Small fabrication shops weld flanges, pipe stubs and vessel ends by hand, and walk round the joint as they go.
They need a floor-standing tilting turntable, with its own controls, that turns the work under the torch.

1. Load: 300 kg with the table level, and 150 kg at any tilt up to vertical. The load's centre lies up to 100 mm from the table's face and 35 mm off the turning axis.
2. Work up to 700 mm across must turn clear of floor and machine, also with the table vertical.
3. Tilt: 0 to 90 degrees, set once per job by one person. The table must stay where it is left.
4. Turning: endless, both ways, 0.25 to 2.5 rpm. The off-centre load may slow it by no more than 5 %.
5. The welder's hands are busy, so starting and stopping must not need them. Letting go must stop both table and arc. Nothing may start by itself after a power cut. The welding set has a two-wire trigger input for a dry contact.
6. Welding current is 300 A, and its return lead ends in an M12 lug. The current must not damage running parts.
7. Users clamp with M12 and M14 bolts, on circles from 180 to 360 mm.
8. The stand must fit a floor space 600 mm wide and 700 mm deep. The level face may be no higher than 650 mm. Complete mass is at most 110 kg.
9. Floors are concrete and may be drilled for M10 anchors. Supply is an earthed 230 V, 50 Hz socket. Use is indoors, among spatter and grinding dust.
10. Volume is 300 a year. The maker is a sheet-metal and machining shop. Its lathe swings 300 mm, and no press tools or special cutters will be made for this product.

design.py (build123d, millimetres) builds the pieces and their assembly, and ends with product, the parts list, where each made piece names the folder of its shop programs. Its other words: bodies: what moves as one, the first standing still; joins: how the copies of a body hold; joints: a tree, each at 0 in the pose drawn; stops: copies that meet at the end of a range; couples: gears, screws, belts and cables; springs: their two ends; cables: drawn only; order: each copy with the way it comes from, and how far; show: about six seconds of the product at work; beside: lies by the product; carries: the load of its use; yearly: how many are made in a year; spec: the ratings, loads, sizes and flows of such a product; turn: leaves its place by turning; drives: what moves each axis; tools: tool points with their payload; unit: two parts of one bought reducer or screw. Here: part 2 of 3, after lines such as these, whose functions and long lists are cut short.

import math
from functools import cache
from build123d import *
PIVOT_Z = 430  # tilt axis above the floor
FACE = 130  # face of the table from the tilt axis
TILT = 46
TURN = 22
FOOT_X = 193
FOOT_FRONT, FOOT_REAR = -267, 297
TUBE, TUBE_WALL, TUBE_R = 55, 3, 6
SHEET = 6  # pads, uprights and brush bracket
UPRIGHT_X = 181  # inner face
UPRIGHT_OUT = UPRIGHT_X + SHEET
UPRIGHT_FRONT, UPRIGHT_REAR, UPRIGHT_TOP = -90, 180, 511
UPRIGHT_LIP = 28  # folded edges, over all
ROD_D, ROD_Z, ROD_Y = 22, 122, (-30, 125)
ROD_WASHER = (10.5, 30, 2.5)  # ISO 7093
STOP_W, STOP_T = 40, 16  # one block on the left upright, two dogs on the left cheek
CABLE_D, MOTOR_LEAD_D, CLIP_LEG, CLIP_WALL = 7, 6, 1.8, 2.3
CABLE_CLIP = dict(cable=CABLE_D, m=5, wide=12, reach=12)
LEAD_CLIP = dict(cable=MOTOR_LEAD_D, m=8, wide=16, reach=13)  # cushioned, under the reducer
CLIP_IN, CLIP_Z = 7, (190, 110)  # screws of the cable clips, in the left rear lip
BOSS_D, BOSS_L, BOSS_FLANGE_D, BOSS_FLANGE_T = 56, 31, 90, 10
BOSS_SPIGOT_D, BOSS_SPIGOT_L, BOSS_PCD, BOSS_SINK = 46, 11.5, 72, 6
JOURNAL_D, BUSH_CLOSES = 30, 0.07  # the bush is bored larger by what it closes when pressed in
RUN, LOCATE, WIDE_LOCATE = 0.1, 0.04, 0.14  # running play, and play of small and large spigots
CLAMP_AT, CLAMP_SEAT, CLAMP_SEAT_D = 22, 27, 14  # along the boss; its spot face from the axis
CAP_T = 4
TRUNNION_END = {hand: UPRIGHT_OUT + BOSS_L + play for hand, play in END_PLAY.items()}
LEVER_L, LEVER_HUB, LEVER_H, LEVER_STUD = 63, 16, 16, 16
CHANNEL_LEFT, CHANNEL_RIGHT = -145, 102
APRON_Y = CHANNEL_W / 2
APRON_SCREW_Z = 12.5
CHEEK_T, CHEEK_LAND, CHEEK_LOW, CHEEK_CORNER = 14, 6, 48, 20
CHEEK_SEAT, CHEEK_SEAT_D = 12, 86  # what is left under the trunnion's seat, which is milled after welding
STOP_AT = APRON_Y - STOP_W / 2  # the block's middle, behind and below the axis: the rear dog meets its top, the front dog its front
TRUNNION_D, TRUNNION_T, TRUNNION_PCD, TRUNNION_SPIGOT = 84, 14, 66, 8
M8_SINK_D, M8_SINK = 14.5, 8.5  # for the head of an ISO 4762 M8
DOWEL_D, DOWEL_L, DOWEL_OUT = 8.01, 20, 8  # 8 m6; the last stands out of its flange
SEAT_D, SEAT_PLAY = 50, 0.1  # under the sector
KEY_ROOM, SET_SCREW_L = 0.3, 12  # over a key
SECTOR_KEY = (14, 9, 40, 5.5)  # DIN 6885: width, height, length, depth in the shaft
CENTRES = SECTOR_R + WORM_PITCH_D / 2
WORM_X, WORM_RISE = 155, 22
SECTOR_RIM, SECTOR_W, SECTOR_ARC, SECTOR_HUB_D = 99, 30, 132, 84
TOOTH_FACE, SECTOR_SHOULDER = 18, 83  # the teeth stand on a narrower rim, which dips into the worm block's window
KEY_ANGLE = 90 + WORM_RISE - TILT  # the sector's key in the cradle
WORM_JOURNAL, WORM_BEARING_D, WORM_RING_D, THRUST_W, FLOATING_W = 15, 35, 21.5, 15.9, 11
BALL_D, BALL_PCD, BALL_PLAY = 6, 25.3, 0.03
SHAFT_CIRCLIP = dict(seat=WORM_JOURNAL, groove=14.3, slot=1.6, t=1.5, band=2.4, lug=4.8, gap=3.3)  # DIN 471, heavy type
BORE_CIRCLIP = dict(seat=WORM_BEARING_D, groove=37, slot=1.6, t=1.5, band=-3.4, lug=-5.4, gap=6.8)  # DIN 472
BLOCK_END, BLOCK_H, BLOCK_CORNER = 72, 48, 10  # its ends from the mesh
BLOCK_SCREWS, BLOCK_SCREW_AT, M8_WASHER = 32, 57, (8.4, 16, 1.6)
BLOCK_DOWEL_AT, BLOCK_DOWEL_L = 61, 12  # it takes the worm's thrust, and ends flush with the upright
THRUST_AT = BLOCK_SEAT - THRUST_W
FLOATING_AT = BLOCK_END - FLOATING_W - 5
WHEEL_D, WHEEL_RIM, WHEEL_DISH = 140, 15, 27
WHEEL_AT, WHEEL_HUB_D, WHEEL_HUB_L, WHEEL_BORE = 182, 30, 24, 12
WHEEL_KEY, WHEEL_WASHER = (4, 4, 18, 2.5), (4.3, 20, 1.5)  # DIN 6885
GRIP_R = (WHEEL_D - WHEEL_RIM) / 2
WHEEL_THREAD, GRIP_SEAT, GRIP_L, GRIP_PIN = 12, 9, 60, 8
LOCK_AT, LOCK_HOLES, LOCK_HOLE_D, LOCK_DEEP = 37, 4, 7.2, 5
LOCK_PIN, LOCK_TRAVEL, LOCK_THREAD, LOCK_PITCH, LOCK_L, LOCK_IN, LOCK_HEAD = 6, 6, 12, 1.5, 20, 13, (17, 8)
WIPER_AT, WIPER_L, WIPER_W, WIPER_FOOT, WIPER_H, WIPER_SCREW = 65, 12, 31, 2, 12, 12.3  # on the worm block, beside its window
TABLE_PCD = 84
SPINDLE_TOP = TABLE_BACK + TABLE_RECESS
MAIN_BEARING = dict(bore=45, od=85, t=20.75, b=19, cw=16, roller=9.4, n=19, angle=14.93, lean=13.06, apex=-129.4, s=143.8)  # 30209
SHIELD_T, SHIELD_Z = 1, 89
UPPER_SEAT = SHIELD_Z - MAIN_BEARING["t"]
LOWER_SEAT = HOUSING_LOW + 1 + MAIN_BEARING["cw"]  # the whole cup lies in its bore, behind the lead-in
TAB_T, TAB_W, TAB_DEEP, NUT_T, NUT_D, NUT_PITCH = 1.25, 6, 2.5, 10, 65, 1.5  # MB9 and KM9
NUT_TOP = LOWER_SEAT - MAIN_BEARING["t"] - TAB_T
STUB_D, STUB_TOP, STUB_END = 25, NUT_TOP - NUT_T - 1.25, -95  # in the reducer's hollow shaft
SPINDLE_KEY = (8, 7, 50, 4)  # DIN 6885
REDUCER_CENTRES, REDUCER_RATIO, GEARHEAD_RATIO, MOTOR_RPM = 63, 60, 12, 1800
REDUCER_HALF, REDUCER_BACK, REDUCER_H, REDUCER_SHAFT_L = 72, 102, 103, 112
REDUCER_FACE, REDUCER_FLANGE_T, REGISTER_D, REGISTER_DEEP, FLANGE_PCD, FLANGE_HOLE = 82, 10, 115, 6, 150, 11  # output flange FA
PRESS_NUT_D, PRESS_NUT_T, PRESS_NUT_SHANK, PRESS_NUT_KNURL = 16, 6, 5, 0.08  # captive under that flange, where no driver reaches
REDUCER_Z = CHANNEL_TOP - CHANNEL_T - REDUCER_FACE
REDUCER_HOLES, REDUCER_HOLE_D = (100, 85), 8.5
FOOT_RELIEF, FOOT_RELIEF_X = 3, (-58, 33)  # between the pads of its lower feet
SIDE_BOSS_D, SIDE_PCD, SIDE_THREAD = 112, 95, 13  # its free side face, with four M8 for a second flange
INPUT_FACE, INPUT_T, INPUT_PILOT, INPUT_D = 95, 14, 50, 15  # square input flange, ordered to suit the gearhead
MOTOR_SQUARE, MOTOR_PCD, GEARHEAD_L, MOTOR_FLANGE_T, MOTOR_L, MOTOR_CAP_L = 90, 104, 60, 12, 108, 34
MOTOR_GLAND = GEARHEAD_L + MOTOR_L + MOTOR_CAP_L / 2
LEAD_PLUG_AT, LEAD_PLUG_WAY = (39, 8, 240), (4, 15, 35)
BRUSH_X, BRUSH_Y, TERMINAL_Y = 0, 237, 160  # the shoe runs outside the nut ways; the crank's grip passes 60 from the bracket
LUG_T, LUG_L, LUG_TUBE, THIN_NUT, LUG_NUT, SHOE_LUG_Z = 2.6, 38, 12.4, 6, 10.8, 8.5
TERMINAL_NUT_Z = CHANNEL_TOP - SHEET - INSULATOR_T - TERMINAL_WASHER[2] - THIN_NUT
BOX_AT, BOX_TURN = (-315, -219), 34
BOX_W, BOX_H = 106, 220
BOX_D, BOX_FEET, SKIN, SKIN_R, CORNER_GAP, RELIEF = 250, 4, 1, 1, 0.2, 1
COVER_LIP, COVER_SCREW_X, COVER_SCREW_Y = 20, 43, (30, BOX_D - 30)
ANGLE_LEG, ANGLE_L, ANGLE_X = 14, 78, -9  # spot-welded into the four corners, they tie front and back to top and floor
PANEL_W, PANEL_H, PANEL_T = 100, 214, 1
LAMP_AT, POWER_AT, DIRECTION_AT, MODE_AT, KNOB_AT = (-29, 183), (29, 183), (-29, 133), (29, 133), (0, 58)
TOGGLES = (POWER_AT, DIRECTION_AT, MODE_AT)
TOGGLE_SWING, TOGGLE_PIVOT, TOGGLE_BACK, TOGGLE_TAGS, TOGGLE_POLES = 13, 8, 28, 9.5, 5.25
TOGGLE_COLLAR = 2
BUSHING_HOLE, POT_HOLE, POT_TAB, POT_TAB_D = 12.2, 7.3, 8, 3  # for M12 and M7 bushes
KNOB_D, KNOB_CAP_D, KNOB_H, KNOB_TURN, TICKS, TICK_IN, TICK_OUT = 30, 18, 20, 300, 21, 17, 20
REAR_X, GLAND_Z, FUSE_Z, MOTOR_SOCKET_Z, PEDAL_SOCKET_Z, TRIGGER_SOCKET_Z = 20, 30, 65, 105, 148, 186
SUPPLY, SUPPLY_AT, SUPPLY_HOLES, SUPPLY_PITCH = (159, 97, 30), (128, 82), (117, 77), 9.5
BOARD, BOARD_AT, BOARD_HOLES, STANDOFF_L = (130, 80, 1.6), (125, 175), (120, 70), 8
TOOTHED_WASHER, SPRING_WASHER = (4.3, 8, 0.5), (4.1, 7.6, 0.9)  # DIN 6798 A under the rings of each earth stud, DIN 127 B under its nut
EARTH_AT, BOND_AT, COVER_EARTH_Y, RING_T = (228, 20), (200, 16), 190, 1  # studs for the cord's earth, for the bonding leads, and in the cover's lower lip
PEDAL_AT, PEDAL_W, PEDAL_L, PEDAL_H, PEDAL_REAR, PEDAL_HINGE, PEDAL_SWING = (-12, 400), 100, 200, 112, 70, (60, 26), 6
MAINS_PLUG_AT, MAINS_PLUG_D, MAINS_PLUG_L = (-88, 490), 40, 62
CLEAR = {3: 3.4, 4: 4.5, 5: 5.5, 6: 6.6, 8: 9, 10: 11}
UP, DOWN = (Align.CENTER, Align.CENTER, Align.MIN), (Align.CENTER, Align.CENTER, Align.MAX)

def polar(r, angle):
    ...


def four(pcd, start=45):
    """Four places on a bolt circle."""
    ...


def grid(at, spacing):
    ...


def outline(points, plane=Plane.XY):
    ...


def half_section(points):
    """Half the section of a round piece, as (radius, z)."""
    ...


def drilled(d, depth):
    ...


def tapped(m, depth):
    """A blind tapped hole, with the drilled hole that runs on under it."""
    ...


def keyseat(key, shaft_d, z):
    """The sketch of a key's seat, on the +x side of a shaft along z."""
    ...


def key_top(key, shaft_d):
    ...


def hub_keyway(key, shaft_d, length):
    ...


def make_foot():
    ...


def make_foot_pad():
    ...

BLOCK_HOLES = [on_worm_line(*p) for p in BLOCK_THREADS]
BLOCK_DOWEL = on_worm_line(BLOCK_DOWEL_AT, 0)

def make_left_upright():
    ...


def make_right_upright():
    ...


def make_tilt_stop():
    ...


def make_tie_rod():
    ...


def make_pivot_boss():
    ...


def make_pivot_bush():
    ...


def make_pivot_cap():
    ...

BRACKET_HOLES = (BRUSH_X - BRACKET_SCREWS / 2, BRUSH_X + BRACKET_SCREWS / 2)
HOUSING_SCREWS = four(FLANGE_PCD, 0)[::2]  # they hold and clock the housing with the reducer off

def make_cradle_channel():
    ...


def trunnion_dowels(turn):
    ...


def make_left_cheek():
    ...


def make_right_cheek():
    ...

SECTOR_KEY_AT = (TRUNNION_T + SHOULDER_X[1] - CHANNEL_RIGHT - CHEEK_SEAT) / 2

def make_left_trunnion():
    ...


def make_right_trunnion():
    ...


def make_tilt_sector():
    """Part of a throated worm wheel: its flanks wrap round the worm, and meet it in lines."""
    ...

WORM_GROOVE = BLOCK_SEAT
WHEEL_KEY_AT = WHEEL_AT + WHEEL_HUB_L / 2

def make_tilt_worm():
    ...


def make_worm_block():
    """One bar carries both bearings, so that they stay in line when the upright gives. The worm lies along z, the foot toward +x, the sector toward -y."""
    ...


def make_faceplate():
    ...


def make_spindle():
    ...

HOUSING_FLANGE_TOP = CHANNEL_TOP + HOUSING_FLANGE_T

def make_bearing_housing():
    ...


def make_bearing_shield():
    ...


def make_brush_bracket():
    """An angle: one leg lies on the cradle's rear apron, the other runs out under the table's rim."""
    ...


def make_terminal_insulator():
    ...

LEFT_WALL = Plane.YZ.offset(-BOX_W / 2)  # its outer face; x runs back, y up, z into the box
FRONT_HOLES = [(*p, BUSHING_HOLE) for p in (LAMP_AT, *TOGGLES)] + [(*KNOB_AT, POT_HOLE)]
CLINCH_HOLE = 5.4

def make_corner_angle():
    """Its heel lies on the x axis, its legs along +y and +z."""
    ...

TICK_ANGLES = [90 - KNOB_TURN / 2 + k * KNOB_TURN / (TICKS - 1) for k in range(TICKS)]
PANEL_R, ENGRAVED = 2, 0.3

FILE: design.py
def make_front_panel():
    with BuildPart() as panel:
        with BuildSketch():
            with Locations((0, BOX_H / 2)):
                RectangleRounded(PANEL_W, PANEL_H, PANEL_R)
            for u, v, d in FRONT_HOLES:
                with Locations((u, v)):
                    Circle(d / 2, mode=Mode.SUBTRACT)
        extrude(amount=PANEL_T)
        with BuildSketch(Plane.XY.offset(PANEL_T)):  # the speed scale
            with Locations(KNOB_AT):
                with PolarLocations((TICK_IN + TICK_OUT) / 2, TICKS, TICK_ANGLES[0], KNOB_TURN, endpoint=True):
                    Rectangle(TICK_OUT - TICK_IN, ENGRAVED)
        extrude(amount=-ENGRAVED, mode=Mode.SUBTRACT)
    return panel.part


BOARD_HOLE_D = 3.2


def make_speed_board():
    with BuildPart() as board:
        with BuildSketch():
            Rectangle(*BOARD[:2])
            with GridLocations(*BOARD_HOLES, 2, 2):
                Circle(BOARD_HOLE_D / 2, mode=Mode.SUBTRACT)
        extrude(amount=BOARD[2])
    return board.part


# ================================================================ bought: fasteners
def hexagon(flats, high, z=0):
    with BuildPart() as prism:
        with BuildSketch(Plane.XY.offset(z)):
            RegularPolygon(flats / 2, 6, major_radius=False)
        extrude(amount=high)
    return prism.part


@cache
def make_cap_screw(m, length):
    head, key = {4: (7, 3), 5: (8.5, 4), 6: (10, 5), 8: (13, 6), 10: (16, 8)}[m]
    with BuildPart() as screw:
        revolve(half_section([(0, m), (head / 2, m, m / 10), (head / 2, 0), (m / 2, 0), (m / 2, -length, 0.6), (0, -length)]), Axis.Z)
        add(hexagon(key, m, 0.45 * m), mode=Mode.SUBTRACT)
    return screw.part


@cache
def make_hex_bolt(m, length):
    flats, high = {10: (16, 6.4), 12: (18, 7.5)}[m]
    with BuildPart() as bolt:
        add(hexagon(flats, high))
        revolve(half_section([(0, -length), (m / 2, -length, 0.6), (m / 2, 0), (0, 0)]), Axis.Z)
    return bolt.part


@cache
def make_pan_screw(m, length):
    head, high = {3: (5.6, 2.4), 4: (8, 3.1), 5: (9.5, 3.7)}[m]
    with BuildPart() as screw:
        revolve(half_section([(0, high), (head / 2, high, high / 2), (head / 2, 0), (m / 2, 0), (m / 2, -length, 0.4), (0, -length)]), Axis.Z)
        with Locations((0, 0, high)):
            for turn in (0, 90):
                Box(m, m / 5, high, rotation=(0, 0, turn), mode=Mode.SUBTRACT)
    return screw.part


def make_set_screw(m, length):
    with BuildPart() as screw:
        revolve(half_section([(0, 0), (m / 2, 0), (m / 2, -length, 0.6), (0, -length)]), Axis.Z)
        add(hexagon(m / 2, m, -m / 2), mode=Mode.SUBTRACT)
    return screw.part


@cache
def make_nut(m, flats, high):
    with BuildPart() as nut:
        add(hexagon(flats, high))
        Hole(m / 2)
    return nut.part


@cache
def make_washer(bore, outside, thick):
    with BuildPart() as washer:
        Cylinder(outside / 2, thick, align=UP)
        Hole(bore / 2)
    return washer.part


def make_toothed_washer():
    bore, outside, thick = TOOTHED_WASHER
    with BuildPart() as washer:
        add(make_washer(*TOOTHED_WASHER))
        with PolarLocations(outside / 2, 11):
            Box((outside - bore) / 2, thick, thick, align=UP, mode=Mode.SUBTRACT)
    return washer.part


def make_spring_washer():
    """As its nut presses it flat."""
    _, outside, thick = SPRING_WASHER
    with BuildPart() as washer:
        add(make_washer(*SPRING_WASHER))
        Box(outside, thick / 2, thick, align=(Align.MAX, Align.CENTER, Align.MIN), mode=Mode.SUBTRACT)
    return washer.part


@cache
def make_dowel(length):
    with BuildPart() as pin:
        Cylinder(DOWEL_D / 2, length, align=UP)
        chamfer(pin.edges().filter_by(GeomType.CIRCLE), 0.8)
    return pin.part


def make_key(key):
    with BuildPart() as bar:
        with BuildSketch():
            SlotOverall(key[2], key[0])
        extrude(amount=key[1])
    return bar.part


def make_clinch_nut():
    with BuildPart() as nut:
        revolve(half_section([(2, 2), (3.95, 2), (3.95, 0), (CLINCH_HOLE / 2, 0), (CLINCH_HOLE / 2, -0.9), (2, -0.9)]), Axis.Z)
    return nut.part


def make_press_nut():
    shank = (FLANGE_HOLE + PRESS_NUT_KNURL) / 2
    with BuildPart() as nut:
        revolve(half_section([(4, PRESS_NUT_T), (PRESS_NUT_D / 2, PRESS_NUT_T, 0.5), (PRESS_NUT_D / 2, 0), (shank, 0), (shank, -PRESS_NUT_SHANK, 0.5), (4, -PRESS_NUT_SHANK)]), Axis.Z)
    return nut.part


def make_circlip(size):
    """As it lies in its groove, with the gap at -y; band and lug count outward from the groove's floor."""
    floor, lug = size["groove"] / 2, abs(size["lug"])
    radii = sorted((floor, floor + size["band"]))
    eyes = [polar(floor + size["lug"] / 2, side * math.degrees((size["gap"] + lug) / 2 / (floor + size["lug"] / 2)) - 90) for side in (-1, 1)]
    with BuildPart() as clip:
        with BuildSketch():
            Circle(radii[1])
            Circle(radii[0], mode=Mode.SUBTRACT)
            Rectangle(size["gap"] + lug / 2, size["groove"], align=(Align.CENTER, Align.MAX), mode=Mode.SUBTRACT)
            with Locations(*eyes):
                Circle(lug / 2 - 0.1)
                Circle(lug / 4.5, mode=Mode.SUBTRACT)
        extrude(amount=size["t"])
    return clip.part


def make_earth_stud():
    with BuildPart() as stud:
        revolve(half_section([(0, 0), (2, 0), (2, 12, 0.5), (0, 12)]), Axis.Z)
    return stud.part


def make_rubber_foot():
    with BuildPart() as foot:
        Cone(5, 6, BOX_FEET, align=DOWN)
    return foot.part


def make_lock_nut():
    with BuildPart() as nut:
        revolve(half_section([(MAIN_BEARING["bore"] / 2, 0), (NUT_D / 2, 0, 3), (NUT_D / 2, -NUT_T, 0.5), (MAIN_BEARING["bore"] / 2, -NUT_T)]), Axis.Z)
        with PolarLocations(NUT_D / 2, 4):
            Box(2 * TAB_DEEP, TAB_W, 2 * NUT_T, mode=Mode.SUBTRACT)
    return nut.part


def make_tab_washer():
    bore = MAIN_BEARING["bore"] / 2
    with BuildPart() as washer:
        with BuildSketch():
            Circle(28)
            with PolarLocations(29, 13):
                Rectangle(5, TAB_W - 0.5)
            Circle(bore + 0.1, mode=Mode.SUBTRACT)
            with Locations((bore, 0)):
                Rectangle(2 * TAB_DEEP - 0.4, TAB_W)
        extrude(amount=TAB_T)
        with Locations((NUT_D / 2 - 1.6, 0, TAB_T)):  # the tab that is bent into the nut
            Box(TAB_T, TAB_W - 0.5, 7, align=DOWN)
    return washer.part


# ================================================================ bought: bearings, drive and hand controls
def make_bearing_cup(size):
    race = [0.04 + (z - size["apex"]) * math.tan(math.radians(size["angle"])) for z in (0, size["cw"])]
    with BuildPart() as cup:
        revolve(half_section([(race[0], 0), (size["od"] / 2, 0, size["od"] / 70), (size["od"] / 2, size["cw"]), (race[1], size["cw"])]), Axis.Z)
    return cup.part


def make_bearing_cone(size):
    """The inner ring with its rollers; its back is at z = t."""
    bore, t, b, roller, apex = size["bore"] / 2, size["t"], size["b"], size["roller"], size["apex"]
    taper = math.radians(size["angle"] - size["lean"])
    low, high, long = t - 0.87 * b, t - 0.19 * b, 0.68 * b
    r_low, r_high = ((z - apex) * math.tan(math.radians(size["lean"]) - taper) + 0.1 for z in (low, high))
    section = [(bore, t - b), (r_low + 0.12 * roller, t - b), (r_low + 0.12 * roller, low), (r_low, low), (r_high, high),
               (r_high + 0.35 * roller, high), (r_high + 0.35 * roller, t), (bore, t, size["od"] / 70)]
    with BuildPart() as cone:
        revolve(half_section(section), Axis.Z)
        with Locations(*[Rot(0, 0, 360 * k / size["n"]) * Pos(0, 0, apex) * Rot(0, size["lean"], 0) * Pos(0, 0, size["s"]) for k in range(size["n"])]):
            Cone((size["s"] - long / 2) * math.tan(taper), (size["s"] + long / 2) * math.tan(taper), long)
    return cone.part


def ball_rows(width, rows):
    return [(0, 0, width / 2 + (k - (rows - 1) / 2) * (BALL_D + 0.5)) for k in range(rows)]


def make_inner_ring(width, rows):
    with BuildPart() as ring:
        revolve(half_section([(WORM_JOURNAL / 2, 0, 0.5), (WORM_RING_D / 2, 0), (WORM_RING_D / 2, width), (WORM_JOURNAL / 2, width, 0.5)]), Axis.Z)
        with Locations(*ball_rows(width, rows)):
            Torus(BALL_PCD / 2, BALL_D / 2 + BALL_PLAY, mode=Mode.SUBTRACT)
    return ring.part


def make_outer_ring(width, rows):
    """With its balls, whose raceways keep it on the inner ring, and a lip seal sunk in each face."""
    lip, land, rim = WORM_RING_D / 2 + BALL_PLAY, WORM_BEARING_D / 2 - 2.2, WORM_BEARING_D / 2
    with BuildPart() as ring:
        revolve(half_section([(lip, 0.4), (land, 0.4), (land, 0), (rim, 0, 0.5), (rim, width, 0.5), (land, width), (land, width - 0.4), (lip, width - 0.4)]), Axis.Z)
        with Locations(*ball_rows(width, rows)):
            Torus(BALL_PCD / 2, BALL_D / 2)
    return ring.part


ALONG_Y = Plane((0, 0, 0), x_dir=(1, 0, 0), z_dir=(0, 1, 0))
INPUT = Pos(-REDUCER_CENTRES, 0, 0) * ALONG_Y.location  # the reducer's worm, in its case
INPUT_KEY = (5, 5, 20, 3)
REDUCER_WHEEL_R, REDUCER_WORM_R, REDUCER_HUB_R, REDUCER_COVER_R = 50, 12.5, 22.5, 30
REDUCER_BEARING = (75, 68)  # two 6009: across, and over both
SIDE_HOLES = [Pos(*p, -REDUCER_H / 2) * Rot(0, 180, 0) for p in four(SIDE_PCD)]


def make_reducer_case():
    """Die-cast case: wheel drum with cooling ribs, worm barrel, two foot frames, output flange and motor flange."""
    wide, top, rail = REDUCER_HALF + REDUCER_BACK, REDUCER_H / 2, 10
    middle, under = (REDUCER_HALF - REDUCER_BACK) / 2, REDUCER_FACE - REDUCER_FLANGE_T
    with BuildPart() as case:
        Cylinder(62, 70)
        Cylinder(45, REDUCER_H)
        Cylinder(SIDE_BOSS_D / 2, top, align=DOWN)
        with Locations(*[(0, 0, z) for z in (-22, -11, 0, 11, 22)]):
            Cylinder(REDUCER_HALF - 2, 3)
        with Locations((-REDUCER_CENTRES, 0, 0)):
            Box(68, 2 * REDUCER_HALF - 2, 70)
        with Locations((middle, 0, 35), (middle, 0, -35)):
            Box(wide, 2 * REDUCER_HALF, 4)
        for z in (-top, 37):
            with BuildSketch(Plane.XY.offset(z)):
                with Locations((middle, 0)):
                    RectangleRounded(wide, 2 * REDUCER_HALF, 4)
                    RectangleRounded(wide - 2 * rail, 2 * (REDUCER_HALF - rail), 4, mode=Mode.SUBTRACT)
            extrude(amount=top - 37)
        with Locations(*[(x, y, 0) for x, y in grid((middle, 0), (wide - rail, 2 * REDUCER_HALF - rail))]):
            Box(rail - 2, rail - 2, 70)
        with Locations((0, 0, top)):
            Cone(45, 63, under - top, align=UP)
        with BuildSketch(Plane.XY.offset(under)):
            Circle(90)
            Rectangle(142, 142, mode=Mode.INTERSECT)
        extrude(amount=REDUCER_FLANGE_T)
        with BuildSketch(Plane(INPUT).offset(INPUT_FACE)):
            RectangleRounded(MOTOR_SQUARE, MOTOR_SQUARE, 8)
        extrude(amount=-INPUT_T)
        with Locations(INPUT):
            Cylinder(32, INPUT_FACE, align=UP)
        bore, ring, end = REDUCER_HUB_R + 0.05, REDUCER_BEARING[0] / 2 + 0.05, REDUCER_BEARING[1] / 2 + 0.05
        revolve(half_section([(0, -top), (bore, -top), (bore, -end), (ring, -end), (ring, -18), (54, -18), (54, 18), (ring, 18), (ring, end), (bore, end), (bore, top + 2),
                              (40, top + 2), (50, REDUCER_FACE - REGISTER_DEEP), (REGISTER_D / 2, REDUCER_FACE - REGISTER_DEEP), (REGISTER_D / 2, REDUCER_FACE), (0, REDUCER_FACE)]), Axis.Z, mode=Mode.SUBTRACT)
        with Locations(INPUT):
            Cylinder(14, 2 * INPUT_FACE, mode=Mode.SUBTRACT)
            with Locations((0, 0, -72), (0, 0, 72)):
                Cylinder(17.55, 48.1, mode=Mode.SUBTRACT)
            with Locations((0, 0, -REDUCER_HALF + 7)):
                drilled(2 * REDUCER_COVER_R, 7)
            with Locations((0, 0, INPUT_FACE)):
                drilled(INPUT_PILOT, 5)
                with Locations(*four(MOTOR_PCD)):
                    drilled(6, INPUT_T)
        with Locations(*[(*p, REDUCER_FACE) for p in four(FLANGE_PCD)]):
            drilled(FLANGE_HOLE, REDUCER_FLANGE_T)
        with BuildSketch(ALONG_Y.offset(REDUCER_HALF - rail), Plane.XZ.offset(REDUCER_HALF - rail)):
            with GridLocations(*REDUCER_HOLES, 2, 2):
                Circle(REDUCER_HOLE_D / 2)
        extrude(amount=rail, mode=Mode.SUBTRACT)
        with BuildSketch(Plane.YZ.offset(REDUCER_HALF - rail)):
            with GridLocations(*REDUCER_HOLES, 2, 2):
                Circle(REDUCER_HOLE_D / 2)
        extrude(amount=rail, mode=Mode.SUBTRACT)
        for y in (rail / 2 - REDUCER_HALF, REDUCER_HALF - rail / 2):  # the lower feet: a relief between their pads, and an open slot in the outer pad
            with Locations((sum(FOOT_RELIEF_X) / 2, y, -top)):
                Box(FOOT_RELIEF_X[1] - FOOT_RELIEF_X[0], rail, FOOT_RELIEF, align=UP, mode=Mode.SUBTRACT)
            with Locations((REDUCER_HOLES[0] / 2, y, -top)):
                Box(REDUCER_HOLE_D, rail, top - REDUCER_HOLES[1] / 2, align=UP, mode=Mode.SUBTRACT)
        with Locations(*SIDE_HOLES):
            tapped(8, SIDE_THREAD)
    return case.part


def make_reducer_cover():
    with BuildPart() as cover:
        Cylinder(REDUCER_COVER_R, 6, align=DOWN)
        chamfer(cover.edges().group_by(Axis.Z)[0], 1)
    return cover.part


def make_reducer_wheel():
    """The bronze wheel on its hollow shaft, between its bearings."""
    with BuildPart() as wheel:
        Cylinder(REDUCER_HUB_R, REDUCER_SHAFT_L)
        Cylinder(REDUCER_WHEEL_R, 28)
        with Locations(*[(0, 0, side * (REDUCER_BEARING[1] / 2 - 8)) for side in (-1, 1)]):
            Cylinder(REDUCER_BEARING[0] / 2, 16)
        Hole(STUB_D / 2)
        hub_keyway(SPINDLE_KEY, STUB_D, REDUCER_SHAFT_L)
    return wheel.part


def make_reducer_worm():
    end = INPUT_FACE - 6
    with BuildPart() as worm:
        revolve(half_section([(0, -62), (17.5, -62), (17.5, -48), (REDUCER_WORM_R, -48), (REDUCER_WORM_R, 48), (17.5, 48), (17.5, end), (INPUT_D / 2, end), (INPUT_D / 2, end - 30), (0, end - 30)]), Axis.Z)
        with Locations((0, 0, end)):
            hub_keyway(INPUT_KEY, INPUT_D, 60)
    return worm.part


def motor_square(z):
    with BuildSketch(Plane.XY.offset(z)) as square:
        RectangleRounded(MOTOR_SQUARE, MOTOR_SQUARE, 8)
        with Locations(*four(MOTOR_PCD)):
            Circle(CLEAR[6] / 2, mode=Mode.SUBTRACT)
    return square.sketch


def make_gearhead():
    with BuildPart() as case:
        extrude(motor_square(0), GEARHEAD_L)
        Cylinder((INPUT_PILOT - LOCATE) / 2, 4, align=DOWN)
        Hole(INPUT_D / 2 + 0.03)
        with Locations((0, 0, GEARHEAD_L)):
            drilled(66, GEARHEAD_L - 12)
    return case.part


def make_gearhead_shaft():
    """The output shaft with its key and its planet carrier."""
    with BuildPart() as shaft:
        revolve(half_section([(0, -32), (INPUT_D / 2 - 0.01, -32, 0.5), (INPUT_D / 2 - 0.01, 13), (32, 13), (32, GEARHEAD_L - 4), (6.5, GEARHEAD_L - 4), (6.5, 30), (0, 30)]), Axis.Z)
        extrude(keyseat(INPUT_KEY, INPUT_D, -19), INPUT_KEY[1])
    return shaft.part


def make_motor():
    with BuildPart() as stator:
        extrude(motor_square(GEARHEAD_L), MOTOR_FLANGE_T)
        with Locations((0, 0, GEARHEAD_L)):
            Cylinder(MOTOR_SQUARE / 2 - 1, MOTOR_L, align=UP)
        Hole(6.03)
        with Locations((0, 0, GEARHEAD_L + MOTOR_L)):
            drilled(62, MOTOR_L - MOTOR_FLANGE_T)
    return stator.part


def make_motor_cap():
    """The rear shield with its two brush caps and the cable's gland."""
    r, start = MOTOR_SQUARE / 2 - 1, GEARHEAD_L + MOTOR_L
    end = start + MOTOR_CAP_L
    with BuildPart() as cap:
        with Locations((0, 0, MOTOR_GLAND)):
            Cylinder(9, 2 * r + 6, rotation=(90, 0, 0))
            Cylinder(8, r + 14, rotation=(0, -90, 0), align=UP)
        revolve(half_section([(0, start), (r, start), (r, end, 3), (0, end)]), Axis.Z)
        revolve(half_section([(0, start), (31, start), (31, end - 12), (6.03, end - 12), (6.03, end - 3), (0, end - 3)]), Axis.Z, mode=Mode.SUBTRACT)
        with Locations((0, 0, MOTOR_GLAND)):
            Cylinder(MOTOR_LEAD_D / 2 + 0.1, r + 14, rotation=(0, -90, 0), align=UP, mode=Mode.SUBTRACT)
    return cap.part


def make_motor_rotor():
    """Pinion, armature and commutator."""
    a, b, end = GEARHEAD_L + 20, GEARHEAD_L + MOTOR_L - 6, GEARHEAD_L + MOTOR_L + MOTOR_CAP_L - 4
    with BuildPart() as rotor:
        revolve(half_section([(0, 32), (6, 32), (6, a), (30, a, 6), (30, b, 6), (14, b), (14, b + 24), (6, b + 24), (6, end), (0, end)]), Axis.Z)
    return rotor.part


GRIP_PIN_L = 0.7 * GRIP_L


def make_handwheel():
    """Three dished spokes; the grip's pin stands on the rim, at the one toward -x."""
    with BuildPart() as spoke:
        for r, z, wide in ((WHEEL_HUB_D / 2 - 5, WHEEL_HUB_L / 2, 16), (GRIP_R, WHEEL_DISH - 0.5, 10)):
            with BuildSketch(Plane.YZ.offset(r)):
                with Locations((0, z)):
                    RectangleRounded(wide, 8, 3)
        loft()
    with BuildPart() as wheel:
        Cylinder(WHEEL_HUB_D / 2, WHEEL_HUB_L, align=UP)
        with PolarLocations(0, 3, 60):
            add(spoke.part)
        with Locations((0, 0, WHEEL_DISH)):
            Torus(GRIP_R, WHEEL_RIM / 2)
        with Locations((-GRIP_R, 0, WHEEL_DISH + GRIP_SEAT)):
            Cylinder(8, GRIP_SEAT + 2, align=DOWN)
            Cylinder(GRIP_PIN / 2, GRIP_PIN_L, align=UP)
        Hole(WHEEL_BORE / 2)
        hub_keyway(WHEEL_KEY, WHEEL_BORE, 2 * WHEEL_HUB_L)
    return wheel.part


def make_handwheel_grip():
    with BuildPart() as grip:
        with BuildSketch(Plane.XZ):
            with BuildLine():
                Polyline((0, GRIP_L), (0, GRIP_PIN_L + RUN), ((GRIP_PIN + RUN) / 2, GRIP_PIN_L + RUN), ((GRIP_PIN + RUN) / 2, RUN), (7, RUN), (7, 4))
                Spline((7, 4), (6, 14), (10, GRIP_PIN_L), (5, GRIP_L))
                Line((5, GRIP_L), (0, GRIP_L))
            make_face()
        revolve(axis=Axis.Z)
    return grip.part


def make_clamp_stud():
    with BuildPart() as stud:
        revolve(half_section([(0, -LEVER_STUD), (4, -LEVER_STUD, 0.8), (4, 0), (7, 0), (7, 3), (5, 3), (5, LEVER_H - 4), (0, LEVER_H - 4)]), Axis.Z)
    return stud.part


def make_clamp_lever():
    with BuildPart() as lever:
        for x, z, wide, high in ((0, LEVER_H - 5, 6, 4), (0.6 * LEVER_L, LEVER_H - 3, 5, 3), (LEVER_L, LEVER_H - 1, 6.5, 4.5)):
            with BuildSketch(Plane.YZ.offset(x)):
                with Locations((0, z)):
                    Ellipse(wide, high)
        loft()
        fillet(lever.edges().group_by(Axis.X)[-1], 2.5)
        revolve(half_section([(0, 3), (LEVER_HUB / 2, 3), (LEVER_HUB / 2 - 0.5, LEVER_H, 1), (0, LEVER_H)]), Axis.Z)
        Cylinder(5, LEVER_H - 4, align=UP, mode=Mode.SUBTRACT)
    return lever.part


def make_tilt_lock_sleeve():
    """The worm block's underside lies on z = 0."""
    with BuildPart() as sleeve:
        with Locations((0, 0, -LOCK_IN)):
            Cylinder(LOCK_THREAD / 2, LOCK_L, align=UP)
        add(hexagon(*LOCK_HEAD, LOCK_L - LOCK_IN))
        Hole(LOCK_PIN / 2 + 0.05)
    return sleeve.part


def make_tilt_lock_pin():
    """With its knob, as it stands in the worm's neck."""
    tip, seat = -LOCK_IN - LOCK_TRAVEL, LOCK_L - LOCK_IN + LOCK_HEAD[1]
    with BuildPart() as pin:
        revolve(half_section([(0, tip), (LOCK_PIN / 2, tip, 0.5), (LOCK_PIN / 2, seat), (10, seat), (10, seat + 16, 2), (0, seat + 16)]), Axis.Z)
    return pin.part


@cache
def make_tooth_wiper():
    """Bristles on a foot, as the sector's tips bend them; the foot lies on z = 0, with the mesh toward -y."""
    with BuildPart() as wiper:
        Box(WIPER_W, WIPER_L, WIPER_FOOT, align=UP)
        Box(TOOTH_FACE, WIPER_L, WIPER_H, align=UP)
        with Locations((0, -WIPER_AT, CENTRES - BLOCK_H / 2)):
            Cylinder(SECTOR_RIM + 0.2, 2 * TOOTH_FACE, rotation=(0, 90, 0), mode=Mode.SUBTRACT)
        with GridLocations(2 * WIPER_SCREW, 0, 2, 1):
            Hole(CLEAR[3] / 2)
    return wiper.part


# ================================================================ bought: electrics
def make_cable_lug():
    with BuildPart() as lug:
        with BuildSketch(Plane.YZ.offset(12)):
            with Locations((0, LUG_T / 2)):
                Rectangle(20, LUG_T)
        with BuildSketch(Plane.YZ.offset(20)):
            with Locations((0, LUG_TUBE / 2)):
                Rectangle(LUG_TUBE, LUG_TUBE)
        loft()
        with BuildSketch():
            Circle(10)
            Rectangle(12, 20, align=(Align.MIN, Align.CENTER))
            Circle(6.5, mode=Mode.SUBTRACT)
        extrude(amount=LUG_T)
        with Locations(Plane((LUG_L, 0, LUG_TUBE / 2), z_dir=(1, 0, 0))):
            Cylinder(LUG_TUBE / 2 - 0.1, LUG_L - 19, align=DOWN)
            drilled(9.8, 17)
    return lug.part


def make_ring_terminal(m, wire):
    """Its barrel points along +x, and ends at 2 m + 6."""
    with BuildPart() as ring:
        with BuildSketch():
            Circle(0.75 * m + 1)
            Rectangle(2 * m, wire, align=(Align.MIN, Align.CENTER))
            Circle(m / 2 + 0.2, mode=Mode.SUBTRACT)
        extrude(amount=RING_T)
        with Locations(Plane((2 * m + 6, 0, wire / 2 + 0.7), z_dir=(1, 0, 0))):
            Cylinder(wire / 2 + 0.6, 8, align=DOWN)
            drilled(wire, 5)
    return ring.part


def clip_eye(size, y=0):
    """A place on the cable that a P-clip holds."""
    return -size["reach"], y, size["cable"] / 2 + CLIP_WALL + 0.1


def make_cable_clip(size):
    """Its screw stands at the origin; the cable runs along y."""
    with BuildPart() as clip:
        with BuildSketch():
            with Locations((-size["reach"], 0)):
                RectangleRounded(size["reach"] + size["wide"] / 2, size["wide"], 1, align=(Align.MIN, Align.CENTER))
            Circle(CLEAR[size["m"]] / 2, mode=Mode.SUBTRACT)
        extrude(amount=CLIP_LEG)
        with Locations(Pos(*clip_eye(size)) * Rot(90, 0, 0)):
            Cylinder(size["cable"] / 2 + CLIP_WALL, size["wide"])
            Cylinder(size["cable"] / 2, size["wide"], mode=Mode.SUBTRACT)
    return clip.part


GX_PINS, GX_BACK, GX_FRONT, GX_PLUG_L, GX_KEY = 3.8, 12, 11.5, 39, 1.4


def gx_pins(poles):
    return [polar(GX_PINS, 180 + 360 * k / poles) for k in range(poles)]


def gx_mouth(m, poles):
    """The threaded shell with its key and pins, on z = 0."""
    with BuildPart() as mouth:
        revolve(half_section([(0, 0), (m / 2, 0), (m / 2, GX_FRONT, 0.4), (m / 2 - 1.4, GX_FRONT), (m / 2 - 1.4, 1), (0, 1)]), Axis.Z)
        with Locations((0, m / 2 - 1.4, 0)):
            Box(GX_KEY, GX_KEY, GX_FRONT - 1, align=UP)
        with Locations(*gx_pins(poles)):
            Cylinder(1, 9, align=UP)
    return mouth.part


def gx_tail(m, start):
    """Body and cable clamp of a plug or a coupler, from z = start to GX_PLUG_L."""
    body, neck = m / 2 - 0.5, CABLE_D / 2 + 2
    with BuildPart() as tail:
        revolve(half_section([(0, start), (body, start), (body, 28), (neck, 31), (neck, GX_PLUG_L), (0, GX_PLUG_L)]), Axis.Z)
        with Locations((0, 0, GX_PLUG_L - 3.5)):
            Box(m + 1, 5, 5)
            with GridLocations(m - 3, 0, 2, 1):
                Cylinder(1.5, 7.5, rotation=(90, 0, 0))
        with Locations((0, 0, GX_PLUG_L)):
            drilled(CABLE_D, 20)
    return tail.part


def make_gx_socket(m, poles):
    """The panel's back lies on z = 0; the plug comes from +z."""
    with BuildPart() as socket:
        add(gx_mouth(m, poles))
        revolve(half_section([(0, -7.5), (m / 2, -7.5), (m / 2, -2.5), (m / 2 + 1.5, -2.5), (m / 2 + 1.5, 0), (0, 0)]), Axis.Z)
        with Locations(*gx_pins(poles)):
            Cylinder(1, GX_BACK, align=DOWN)
    return socket.part


GX_TAIL_AT = 13


def make_gx_coupler(m, poles):
    """A socket for a cable's end; the plug comes from +z."""
    with BuildPart() as coupler:
        add(gx_mouth(m, poles))
        with Locations(Pos(0, 0, GX_TAIL_AT) * Rot(180, 0, 0)):
            add(gx_tail(m, GX_TAIL_AT))
    return coupler.part


def make_gx_plug(m, poles):
    """Sleeve and knurled ring; the front end lies on z = 0."""
    sleeve, ring = m / 2 - 1.55, m / 2 + 1.5
    with BuildPart() as plug:
        revolve(half_section([(0, 0), (sleeve, 0), (sleeve, 10.7), (m / 2, 10.7), (m / 2, 3.5), (ring, 3.5), (ring, 12), (m / 2 - 0.5, GX_TAIL_AT), (0, GX_TAIL_AT)]), Axis.Z)
        with PolarLocations(ring, 18):
            Box(0.8, 1, 26, mode=Mode.SUBTRACT)
        add(gx_tail(m, GX_TAIL_AT))
        with Locations((0, m / 2 - 1.4, 0)):
            Box(GX_KEY + 0.2, GX_KEY + 0.2, 10, align=UP, mode=Mode.SUBTRACT)
        with Locations(*[(*p, 10) for p in gx_pins(poles)]):
            drilled(2.06, 10)
    return plug.part


def make_toggle_case():
    with BuildPart() as case:
        with Locations((0, 0, -TOGGLE_COLLAR)):
            Box(29, 19, 20 - TOGGLE_COLLAR, align=DOWN)
        with Locations((0, 0, -20)):
            with GridLocations(TOGGLE_TAGS, 2 * TOGGLE_POLES, 3, 2):
                Box(0.8, 6.3, TOGGLE_BACK - 20, align=DOWN)
    return case.part


def make_toggle_bush():
    with BuildPart() as bush:
        revolve(half_section([(0, -TOGGLE_COLLAR), (8.5, -TOGGLE_COLLAR), (8.5, 0), (6, 0), (6, 12, 0.8), (4.35, 12), (4.35, 3), (0, 3)]), Axis.Z)
    return bush.part


def make_toggle_lever():
    with BuildPart() as lever:
        Sphere(4.3)
        Cone(2, 2.9, 18.5, align=UP)
        with Locations((0, 0, 18.5)):
            Sphere(3)
    return lever.part


LAMP_BACK, LAMP_TAGS = 32, 3


def make_lamp():
    with BuildPart() as lamp:
        revolve(half_section([(0, 1.5), (8, 1.5), (8, 0), (6, 0), (6, 6 - LAMP_BACK), (0, 6 - LAMP_BACK)]), Axis.Z)
        with Locations((-LAMP_TAGS, 0, -LAMP_BACK), (LAMP_TAGS, 0, -LAMP_BACK)):
            Box(0.5, 2.8, 6, align=UP)
    return lamp.part


def make_lamp_lens():
    with BuildPart() as lens:
        with Locations((0, 0, 1.5)):
            Cylinder(7.5, 5, align=UP)
        fillet(lens.edges().group_by(Axis.Z)[-1], 3)
    return lens.part


POT_LUGS, POT_REACH, POT_LUG_Z, POT_SHAFT = 5, 16, -4, 20


def make_potentiometer():
    with BuildPart() as pot:
        Cylinder(8.5, 9, align=DOWN)
        Cylinder(3.5, 6.5, align=UP)
        with Locations(*[(k * POT_LUGS, POT_REACH / 2, POT_LUG_Z) for k in (-1, 0, 1)]):
            Box(2.2, POT_REACH, 0.5)
        with Locations((POT_TAB, 0, 0)):
            Box(0.9, 2.4, 1.8)
        with Locations((0, 0, 6.5)):
            drilled(6.1, 8)
    return pot.part


def pot_shaft(length):
    """A 6 mm D shaft."""
    with BuildPart() as shaft:
        with Locations((0, 0, -1.5)):
            Cylinder(3, length + 1.5, align=UP)
        with Locations((0, -4.5, 9)):
            Box(6, 6, length, align=UP, mode=Mode.SUBTRACT)
    return shaft.part


def make_potentiometer_shaft():
    return pot_shaft(POT_SHAFT)


KNOB_LOW = SKIN + PANEL_T + 1


def make_knob():
    top = KNOB_LOW + KNOB_H
    with BuildPart() as knob:
        revolve(half_section([(8, KNOB_LOW), (KNOB_D / 2, KNOB_LOW), (KNOB_D / 2, KNOB_LOW + 2), (12, KNOB_LOW + 5), (11, top, 1), (KNOB_CAP_D / 2, top), (KNOB_CAP_D / 2, top - 1), (0, top - 1), (0, 9.5), (8, 9.5)]), Axis.Z)
        with Locations((0, 0, KNOB_LOW + 6)):
            with PolarLocations(14, 8):
                Cylinder(3.5, KNOB_H, align=UP, mode=Mode.SUBTRACT)
        with Locations((0, KNOB_D / 2, KNOB_LOW + 3)):  # the pointer's notch
            Box(1, 5, 4, mode=Mode.SUBTRACT)
        add(pot_shaft(POT_SHAFT), mode=Mode.SUBTRACT)
    return knob.part


def make_knob_cap():
    with BuildPart() as cap:
        with Locations((0, 0, KNOB_LOW + KNOB_H)):
            Cylinder(KNOB_CAP_D / 2, 1, align=DOWN)
    return cap.part


FUSE_BACK, FUSE_TAGS = 34, 3


def make_fuse_holder():
    with BuildPart() as holder:
        revolve(half_section([(0, 11), (6, 11, 1), (6, 3), (7.5, 3), (7.5, 0), (6, 0), (6, 6 - FUSE_BACK), (0, 6 - FUSE_BACK)]), Axis.Z)
        with Locations((-FUSE_TAGS, 0, -FUSE_BACK), (FUSE_TAGS, 0, -FUSE_BACK)):
            Box(0.5, 4.8, 6, align=UP)
        with Locations((0, 0, 11)):
            Box(8, 1.2, 3, mode=Mode.SUBTRACT)
    return holder.part


GLAND_H = 23


def make_cord_gland():
    with BuildPart() as gland:
        add(hexagon(19, 4))
        add(hexagon(19, 9, 6))
        revolve(half_section([(0, -8), (8, -8, 0.7), (8, 6), (9, 6), (9, GLAND_H, 3), (0, GLAND_H)]), Axis.Z)
        Hole(CABLE_D / 2 + 0.1)
    return gland.part


SUPPLY_STEP, SUPPLY_SCREW_Z = 17, 19.5
SUPPLY_SCREWS = [(SUPPLY[0] / 2 - SUPPLY_STEP / 2, 8 - SUPPLY[1] / 2 + k * SUPPLY_PITCH) for k in range(7)]  # L, N, earth, 0 V twice, 24 V twice


def make_power_supply():
    length, width, high = SUPPLY
    with BuildPart() as supply:
        with Locations((-SUPPLY_STEP / 2, 0, 0)):
            Box(length - SUPPLY_STEP, width, high, align=UP)
        Box(length, width, 1.5, align=UP)
        with Locations(*SUPPLY_SCREWS):
            Box(SUPPLY_STEP, SUPPLY_PITCH, SUPPLY_SCREW_Z - 2.5, align=UP)
            Cylinder(3.3, SUPPLY_SCREW_Z, align=UP)
        with Locations((-SUPPLY_STEP / 2, 0, high)):
            with GridLocations(15, 9, 8, 9):  # vents
                Box(11, 4, 2, mode=Mode.SUBTRACT)
        with Locations(*[(*p, 4) for p in grid((0, 0), SUPPLY_HOLES)]):
            drilled(3, 4)
    return supply.part


MAINS_PIN = 19


def make_mains_plug():
    r = MAINS_PLUG_D / 2
    with BuildPart() as plug:
        revolve(half_section([(0, 0), (r - 1.6, 0, 1), (r - 1.6, 17.5), (r, 17.5), (r, 21.5), (10, 38), (6.5, 38), (5, MAINS_PLUG_L), (CABLE_D / 2, MAINS_PLUG_L), (CABLE_D / 2, 50), (0, 50)]), Axis.Z)
    return plug.part


def make_mains_pins():
    with BuildPart() as pins:
        with GridLocations(MAINS_PIN, 0, 2, 1):
            Cylinder(2.4, MAINS_PIN, align=DOWN)
        fillet(pins.edges().group_by(Axis.Z)[0], 1.7)
        Box(MAINS_PIN, 3, 0.5, align=DOWN)
    return pins.part


PEDAL_GLAND_Z, PEDAL_GLAND_L = 22, 16
PEDAL_SEAM, PEDAL_SHOULDER, PEDAL_NOTCH = 56, 16, 16

def make_pedal_base():
    """Base, switch housing with its lid, and hood; the cable leaves at -y, the foot comes from +y."""
    half, eave, front = PEDAL_W / 2, PEDAL_H - 22, PEDAL_L - 10
    hood = [(PEDAL_REAR - 12, eave - 18), (PEDAL_REAR + 2, eave - 18), (PEDAL_REAR + 12, eave), (front, eave + 2), (front, PEDAL_H), (PEDAL_REAR - 12, PEDAL_H)]
    lid = [(0, PEDAL_SEAM), (PEDAL_REAR, PEDAL_SEAM), (PEDAL_REAR, PEDAL_H - 2), (25, PEDAL_H - 2), (0, PEDAL_H - 25)]

    def roof(wall):
        return outline([(wall - half, 0), (half - wall, 0), (half - wall, PEDAL_H - wall, PEDAL_SHOULDER), (wall - half, PEDAL_H - wall, PEDAL_SHOULDER)], Plane.XZ)

    with BuildPart() as cover:
        extrude(outline(lid, Plane.YZ), half, both=True)
        extrude(roof(1.5), PEDAL_L, both=True, mode=Mode.INTERSECT)
    with BuildPart() as base:
        extrude(outline(hood, Plane.YZ), half, both=True)
        extrude(roof(0), PEDAL_L, both=True, mode=Mode.INTERSECT)
        extrude(roof(2.5), PEDAL_L, both=True, mode=Mode.SUBTRACT)
        add(cover.part)
        with BuildSketch():
            RectangleRounded(PEDAL_W, PEDAL_L, 10, align=(Align.CENTER, Align.MIN))
            with Locations((0, PEDAL_L - 12)):
                Circle(3, mode=Mode.SUBTRACT)
        extrude(amount=8)
        Box(PEDAL_W - 2, PEDAL_REAR, PEDAL_SEAM - 1.5, align=(Align.CENTER, Align.MIN, Align.MIN))
        with Locations((0, PEDAL_REAR / 2, PEDAL_SEAM)):  # the lid's gasket
            Box(PEDAL_W - 6, PEDAL_REAR - 3, 4)
        with Locations((0, PEDAL_HINGE[0] - 12, 8)):
            Box(PEDAL_W - 14, PEDAL_REAR, 34, align=(Align.CENTER, Align.MIN, Align.MIN), mode=Mode.SUBTRACT)
        with Locations((0, *PEDAL_HINGE), (0, PEDAL_REAR - 5, eave - 10)):  # hinge pin, and the hood's screws
            Cylinder(3, PEDAL_W + 3, rotation=(0, 90, 0))
        with Locations(Plane((0, -PEDAL_GLAND_L, PEDAL_GLAND_Z), z_dir=(0, -1, 0))):
            Cylinder(9, PEDAL_GLAND_L, align=DOWN)
            drilled(CABLE_D, PEDAL_GLAND_L)
    return base.part


def make_pedal_treadle():
    y, z = PEDAL_HINGE
    with BuildPart() as treadle:
        with BuildSketch(Plane.XY.offset(z - 4)):
            with Locations((0, y - 8)):
                RectangleRounded(PEDAL_W - 15, PEDAL_L - y + 3, 6, align=(Align.CENTER, Align.MIN))
            with Locations((0, PEDAL_L - 5)):  # a driver reaches the base's floor screw here
                SlotOverall(1.8 * PEDAL_NOTCH, PEDAL_NOTCH, rotation=90, mode=Mode.SUBTRACT)
        extrude(amount=12)
        with Locations((0, (PEDAL_REAR + PEDAL_L) / 2 - 6, z + 8)):
            with GridLocations(0, 8, 1, 12):
                Box(PEDAL_W - 30, 3, 3)
        with Locations((0, y, z)):
            Cylinder(3.05, PEDAL_W, rotation=(0, 90, 0), mode=Mode.SUBTRACT)
    return treadle.part


# ================================================================ places
def facing(at, z_dir, x_dir):
    return Plane(at, x_dir=x_dir, z_dir=z_dir).location


def outward(hand, x, y=0, z=0):
    """A place whose z points to the right (hand 1) or the left (-1), with its y up."""
    return facing((hand * x, y, z), (hand, 0, 0), (0, hand, 0))


def rearward(x, y, z):
    return Pos(x, y, z) * ALONG_Y.location


def on_key(key, shaft_d, z):
    return facing((shaft_d / 2 - key[3], 0, z), (1, 0, 0), (0, 0, 1))


FLIP = Rot(180, 0, 0)
HANDS = (-1, 1)
CRADLE = Pos(0, 0, PIVOT_Z) * Rot(TILT, 0, 0)
TABLE = CRADLE * Rot(0, 0, TURN)
WORM = Pos(WORM_X, 0, PIVOT_Z) * Rot(WORM_RISE, 0, 0) * rearward(0, 0, -CENTRES)
WHEEL = WORM * Pos(0, 0, WHEEL_AT)
BOSSES = [outward(hand, UPRIGHT_OUT, 0, PIVOT_Z) for hand in HANDS]
CHEEKS = [CRADLE * outward(-1, -CHANNEL_LEFT), CRADLE * outward(1, CHANNEL_RIGHT)]
GRIP = WHEEL * Pos(-GRIP_R, 0, WHEEL_DISH + GRIP_SEAT)
LOCK = WORM * rearward(0, BLOCK_H / 2, LOCK_AT)
WIPERS = [WORM * facing((0, -BLOCK_H / 2, side * WIPER_AT), (0, -1, 0), (side, 0, 0)) for side in HANDS]
RIGHT_TRUNNION = CHEEKS[1] * Pos(0, 0, CHEEK_SEAT) * Rot(0, 0, KEY_ANGLE)
SECTOR = CRADLE * outward(1, WORM_X) * Rot(0, 0, KEY_ANGLE)
CLAMP = Pos(UPRIGHT_OUT + CLAMP_AT, 0, PIVOT_Z + (JOURNAL_D - RUN) / 2 + LEVER_STUD)
REDUCER = CRADLE * Pos(0, 0, REDUCER_Z)
MOTOR = REDUCER * INPUT * Pos(0, 0, INPUT_FACE)
BRUSH, TERMINAL = CRADLE * Pos(BRUSH_X, BRUSH_Y, 0), CRADLE * Pos(BRUSH_X, TERMINAL_Y, 0)
SHOE_LUG = BRUSH * Pos(0, 0, SHOE_LUG_Z) * Rot(0, 0, 180)
TERMINAL_LUG = TERMINAL * Pos(0, 0, TERMINAL_NUT_Z) * Rot(0, 180, 0)
LEAD_PLUG = facing(LEAD_PLUG_AT, LEAD_PLUG_WAY, (LEAD_PLUG_WAY[2], 0, -LEAD_PLUG_WAY[0]))
LEAD_CLIPS = [REDUCER * SIDE_HOLES[k] for k in (0, 3)]  # rear and front
COUPLER = LEAD_PLUG * Pos(0, 0, -1)  # the end of the motor cable, plugged on
FLANGE_NUTS = [REDUCER * Pos(*p, REDUCER_FACE - REDUCER_FLANGE_T) * Rot(0, 0, 45 + 90 * k) * FLIP for k, p in enumerate(four(FLANGE_PCD))]
CLIPS = [rearward(CLIP_IN - UPRIGHT_X - UPRIGHT_LIP, UPRIGHT_REAR, z) for z in CLIP_Z]
BOX = Pos(*BOX_AT, BOX_FEET) * Rot(0, 0, BOX_TURN)
WALL = BOX * LEFT_WALL.location
CORNERS = [BOX * Pos(ANGLE_X, y, z) * Rot(90 * k, 0, 0) for k, (y, z) in enumerate(((SKIN, SKIN), (BOX_D - SKIN, SKIN), (BOX_D - SKIN, BOX_H - SKIN), (SKIN, BOX_H - SKIN)))]
SUPPLY_ON, BOARD_ON = WALL * Pos(*SUPPLY_AT, SKIN), WALL * Pos(*BOARD_AT, STANDOFF_L)
EARTH_STUDS = [WALL * Pos(*EARTH_AT, 0), WALL * Pos(*BOND_AT, 0), BOX * Pos(COVER_SCREW_X, COVER_EARTH_Y, SKIN)]  # their lands are bare of powder
EARTH_RINGS = [EARTH_STUDS[k] * Pos(0, 0, SKIN + TOOTHED_WASHER[2] + layer * RING_T) * Rot(0, 0, turn) for k, layer, turn in ((0, 0, 60), (1, 0, 30), (1, 1, 180), (2, 0, 180))]
EARTH_LOCKS = [EARTH_RINGS[k] * Pos(0, 0, RING_T) for k in (0, 2, 3)]
PEDAL = BOX * Pos(*PEDAL_AT, -BOX_FEET)
MAINS_PLUG = BOX * facing((*MAINS_PLUG_AT, MAINS_PLUG_D / 2 - BOX_FEET), (0, -1, 0), (1, 0, 0))
FRONT_FACE = SKIN + PANEL_T


def front(at, out=0):
    """A place on the box's front, from the back of its wall."""
    return BOX * facing((at[0], SKIN - out, at[1]), (0, -1, 0), (1, 0, 0))


def rear(z, out=0):
    """A place on the box's back, from the inside of its wall."""
    return BOX * rearward(REAR_X, BOX_D - SKIN + out, z)


SWITCHES = [front(at) * Rot(0, 0, -90) for at in TOGGLES]
COVER_SCREWS = [BOX * Pos(COVER_SCREW_X, y, z) * turn for z, turn in ((0, FLIP), (BOX_H, Rot())) for y in COVER_SCREW_Y]

if __name__ == "__main__":
    foot, pad, rod, boss, bush, cap = make_foot(), make_foot_pad(), make_tie_rod(), make_pivot_boss(), make_pivot_bush(), make_pivot_cap()
    main_cup, main_cone = make_bearing_cup(MAIN_BEARING), make_bearing_cone(MAIN_BEARING)
    dowel, insulator, lug, clip, clinch = make_dowel(DOWEL_L), make_terminal_insulator(), make_cable_lug(), make_cable_clip(CABLE_CLIP), make_clinch_nut()
    toggle_case, toggle_bush, toggle_lever, rubber_foot, earth_ring = make_toggle_case(), make_toggle_bush(), make_toggle_lever(), make_rubber_foot(), make_ring_terminal(4, 2.4)
    stop, press_nut, earth_stud, corner = make_tilt_stop(), make_press_nut(), make_earth_stud(), make_corner_angle()
    lead_clip, toothed_washer, spring_washer = make_cable_clip(LEAD_CLIP), make_toothed_washer(), make_spring_washer()
    rod_ends = [outward(hand, UPRIGHT_OUT, y, ROD_Z) for hand in HANDS for y in ROD_Y]
    block_screws = [outward(1, UPRIGHT_OUT, y, z) for y, z in BLOCK_HOLES]
    bracket_screws = [CRADLE * rearward(x, APRON_Y + SHEET, APRON_SCREW_Z) for x in BRACKET_HOLES]
    caps = [CRADLE * outward(hand, TRUNNION_END[hand]) for hand in HANDS]
    floating, thrust = WORM * FLIP * Pos(0, 0, FLOATING_AT), WORM * Pos(0, 0, THRUST_AT)
    main_bearings = [Pos(0, 0, UPPER_SEAT), Pos(0, 0, LOWER_SEAT) * FLIP]
    back_nuts = [BRUSH * Pos(0, 0, SHOE_LUG_Z + LUG_T), TERMINAL * Pos(0, 0, TERMINAL_NUT_Z)]
    lug_nuts = [BRUSH * Pos(0, 0, SHOE_LUG_Z) * FLIP, TERMINAL * Pos(0, 0, TERMINAL_NUT_Z - LUG_T) * FLIP]
    panel_nuts = [front(at, FRONT_FACE) for at in TOGGLES] + [front(LAMP_AT) * FLIP, rear(FUSE_Z) * FLIP]
    assembly = Compound(children=[
        *[Pos(hand * FOOT_X, (FOOT_FRONT + FOOT_REAR) / 2, SHEET + TUBE / 2) * foot for hand in HANDS],  # Foot
        *[Pos(hand * FOOT_X, y, 0) * Rot(0, 0, turn) * pad for hand in HANDS for y, turn in ((FOOT_FRONT, 0), (FOOT_REAR, 180))],  # Foot pad
        outward(-1, UPRIGHT_X) * make_left_upright(),  # Left upright-1
        outward(1, UPRIGHT_X) * make_right_upright(),  # Right upright-1
        outward(1, -UPRIGHT_X, STOP_AT, PIVOT_Z - STOP_AT) * stop,  # Tilt stop-1
        *[outward(1, 0, y, ROD_Z) * rod for y in ROD_Y],  # Tie rod
        *[end * make_washer(*ROD_WASHER) for end in rod_ends],  # Rod washer
        *[end * Pos(0, 0, ROD_WASHER[2]) * make_cap_screw(10, 30) for end in rod_ends],  # Rod screw
        *[place * boss for place in BOSSES],  # Pivot boss
        *[place * Pos(0, 0, -BOSS_SPIGOT_L) * bush for place in BOSSES],  # Pivot bush
        *[place * Pos(*p, BOSS_FLANGE_T - BOSS_SINK) * make_cap_screw(6, 10) for place in BOSSES for p in four(BOSS_PCD)],  # Boss screw
        Pos(-UPRIGHT_OUT - CLAMP_AT, 0, PIVOT_Z + CLAMP_SEAT) * make_cap_screw(8, 10),  # Boss plug-1
        CLAMP * make_clamp_stud(),  # Clamp stud-1
        CLAMP * make_clamp_lever(),  # Clamp lever-1
        WORM * make_worm_block(),  # Worm block-1
        *[place * make_tooth_wiper() for place in WIPERS],  # Tooth wiper
        *[place * Pos(x, 0, WIPER_FOOT) * make_pan_screw(3, 6) for place in WIPERS for x in (-WIPER_SCREW, WIPER_SCREW)],  # Wiper screw
        LOCK * make_tilt_lock_sleeve(),  # Tilt lock sleeve-1
        LOCK * make_nut(LOCK_THREAD, 18, THIN_NUT),  # Tilt lock nut-1
        LOCK * make_tilt_lock_pin(),  # Tilt lock pin-1
        *[place * make_washer(*M8_WASHER) for place in block_screws],  # Block washer
        *[place * Pos(0, 0, M8_WASHER[2]) * make_cap_screw(8, 16) for place in block_screws],  # Block screw
        outward(1, UPRIGHT_OUT - BLOCK_DOWEL_L, *BLOCK_DOWEL) * make_dowel(BLOCK_DOWEL_L),  # Block dowel-1
        floating * make_outer_ring(FLOATING_W, 1),  # Front bearing outer ring-1
        floating * make_inner_ring(FLOATING_W, 1),  # Front bearing inner ring-1
        thrust * make_outer_ring(THRUST_W, 2),  # Rear bearing outer ring-1
        thrust * make_inner_ring(THRUST_W, 2),  # Rear bearing inner ring-1
        thrust * FLIP * make_circlip(BORE_CIRCLIP),  # Bore circlip-1
        WORM * Pos(0, 0, WORM_GROOVE) * make_circlip(SHAFT_CIRCLIP),  # Shaft circlip-1
        WORM * make_tilt_worm(),  # Tilt worm-1
        WORM * on_key(WHEEL_KEY, WHEEL_BORE, WHEEL_KEY_AT) * make_key(WHEEL_KEY),  # Handwheel key-1
        WHEEL * make_handwheel(),  # Handwheel-1
        GRIP * make_handwheel_grip(),  # Handwheel grip-1
        WHEEL * Pos(0, 0, WHEEL_HUB_L) * make_washer(*WHEEL_WASHER),  # Handwheel washer-1
        WHEEL * Pos(0, 0, WHEEL_HUB_L + WHEEL_WASHER[2]) * make_cap_screw(4, 12),  # Handwheel screw-1
        CRADLE * make_cradle_channel(),  # Cradle channel-1
        CHEEKS[0] * make_left_cheek(),  # Left cheek-1
        CHEEKS[1] * make_right_cheek(),  # Right cheek-1
        *[CHEEKS[0] * Pos(side * STOP_AT, STOP_W - STOP_AT, CHEEK_T) * stop for side in (-1, 1)],  # Stop dog
        CHEEKS[0] * Pos(0, 0, CHEEK_SEAT) * make_left_trunnion(),  # Left trunnion-1
        RIGHT_TRUNNION * make_right_trunnion(),  # Right trunnion-1
        *[place * Pos(*p, CHEEK_SEAT + TRUNNION_T - M8_SINK) * make_cap_screw(8, 16) for place in CHEEKS for p in four(TRUNNION_PCD)],  # Trunnion screw
        *[RIGHT_TRUNNION * Pos(*p, -DOWEL_OUT) * dowel for p in trunnion_dowels(KEY_ANGLE)],  # Trunnion dowel
        RIGHT_TRUNNION * on_key(SECTOR_KEY, SEAT_D, SECTOR_KEY_AT) * make_key(SECTOR_KEY),  # Sector key-1
        SECTOR * make_tilt_sector(),  # Tilt sector-1
        SECTOR * outward(1, key_top(SECTOR_KEY, SEAT_D) + SET_SCREW_L) * make_set_screw(8, SET_SCREW_L),  # Sector screw-1
        *[place * cap for place in caps],  # Pivot cap
        *[place * Pos(0, 0, CAP_T) * make_hex_bolt(10, 20) for place in caps],  # Cap bolt
        CRADLE * make_bearing_housing(),  # Bearing housing-1
        *[CRADLE * place * main_cup for place in main_bearings],  # Spindle bearing cup
        *[TABLE * place * main_cone for place in main_bearings],  # Spindle bearing cone
        TABLE * Pos(0, 0, SHIELD_Z) * make_bearing_shield(),  # Bearing shield-1
        TABLE * make_spindle(),  # Spindle-1
        TABLE * Pos(0, 0, NUT_TOP) * make_tab_washer(),  # Tab washer-1
        TABLE * Pos(0, 0, NUT_TOP) * make_lock_nut(),  # Lock nut-1
        TABLE * on_key(SPINDLE_KEY, STUB_D, REDUCER_Z) * make_key(SPINDLE_KEY),  # Spindle key-1
        TABLE * Pos(TABLE_PCD / 2, 0, SPINDLE_TOP + DOWEL_OUT - DOWEL_L) * dowel,  # Spindle dowel-1
        TABLE * Pos(0, 0, FACE) * make_faceplate(),  # Faceplate-1
        *[TABLE * Pos(*p, FACE - M8_SINK) * make_cap_screw(8, 25) for p in four(TABLE_PCD)],  # Faceplate screw
        *[CRADLE * Pos(*p, HOUSING_FLANGE_TOP) * make_cap_screw(8, 20) for p in HOUSING_SCREWS],  # Housing screw
        *[CRADLE * Pos(*p, HOUSING_FLANGE_TOP) * make_cap_screw(8, 40) for p in four(FLANGE_PCD)],  # Flange bolt
        *[place * press_nut for place in FLANGE_NUTS],  # Flange nut
        REDUCER * make_reducer_case(),  # Reducer case-1
        REDUCER * INPUT * Pos(0, 0, 7 - REDUCER_HALF) * make_reducer_cover(),  # Reducer cover-1
        REDUCER * Rot(0, 0, TURN) * make_reducer_wheel(),  # Reducer wheel-1
        REDUCER * INPUT * make_reducer_worm(),  # Reducer worm-1
        MOTOR * make_gearhead(),  # Gearhead-1
        MOTOR * make_gearhead_shaft(),  # Gearhead shaft-1
        MOTOR * make_motor(),  # Motor-1
        MOTOR * make_motor_cap(),  # Motor cap-1
        MOTOR * make_motor_rotor(),  # Motor rotor-1
        *[MOTOR * Pos(*p, GEARHEAD_L + MOTOR_FLANGE_T) * make_cap_screw(6, 85) for p in four(MOTOR_PCD)],  # Motor screw
        CRADLE * make_brush_bracket(),  # Brush bracket-1
        *[place * make_washer(*M8_WASHER) for place in bracket_screws],  # Bracket washer
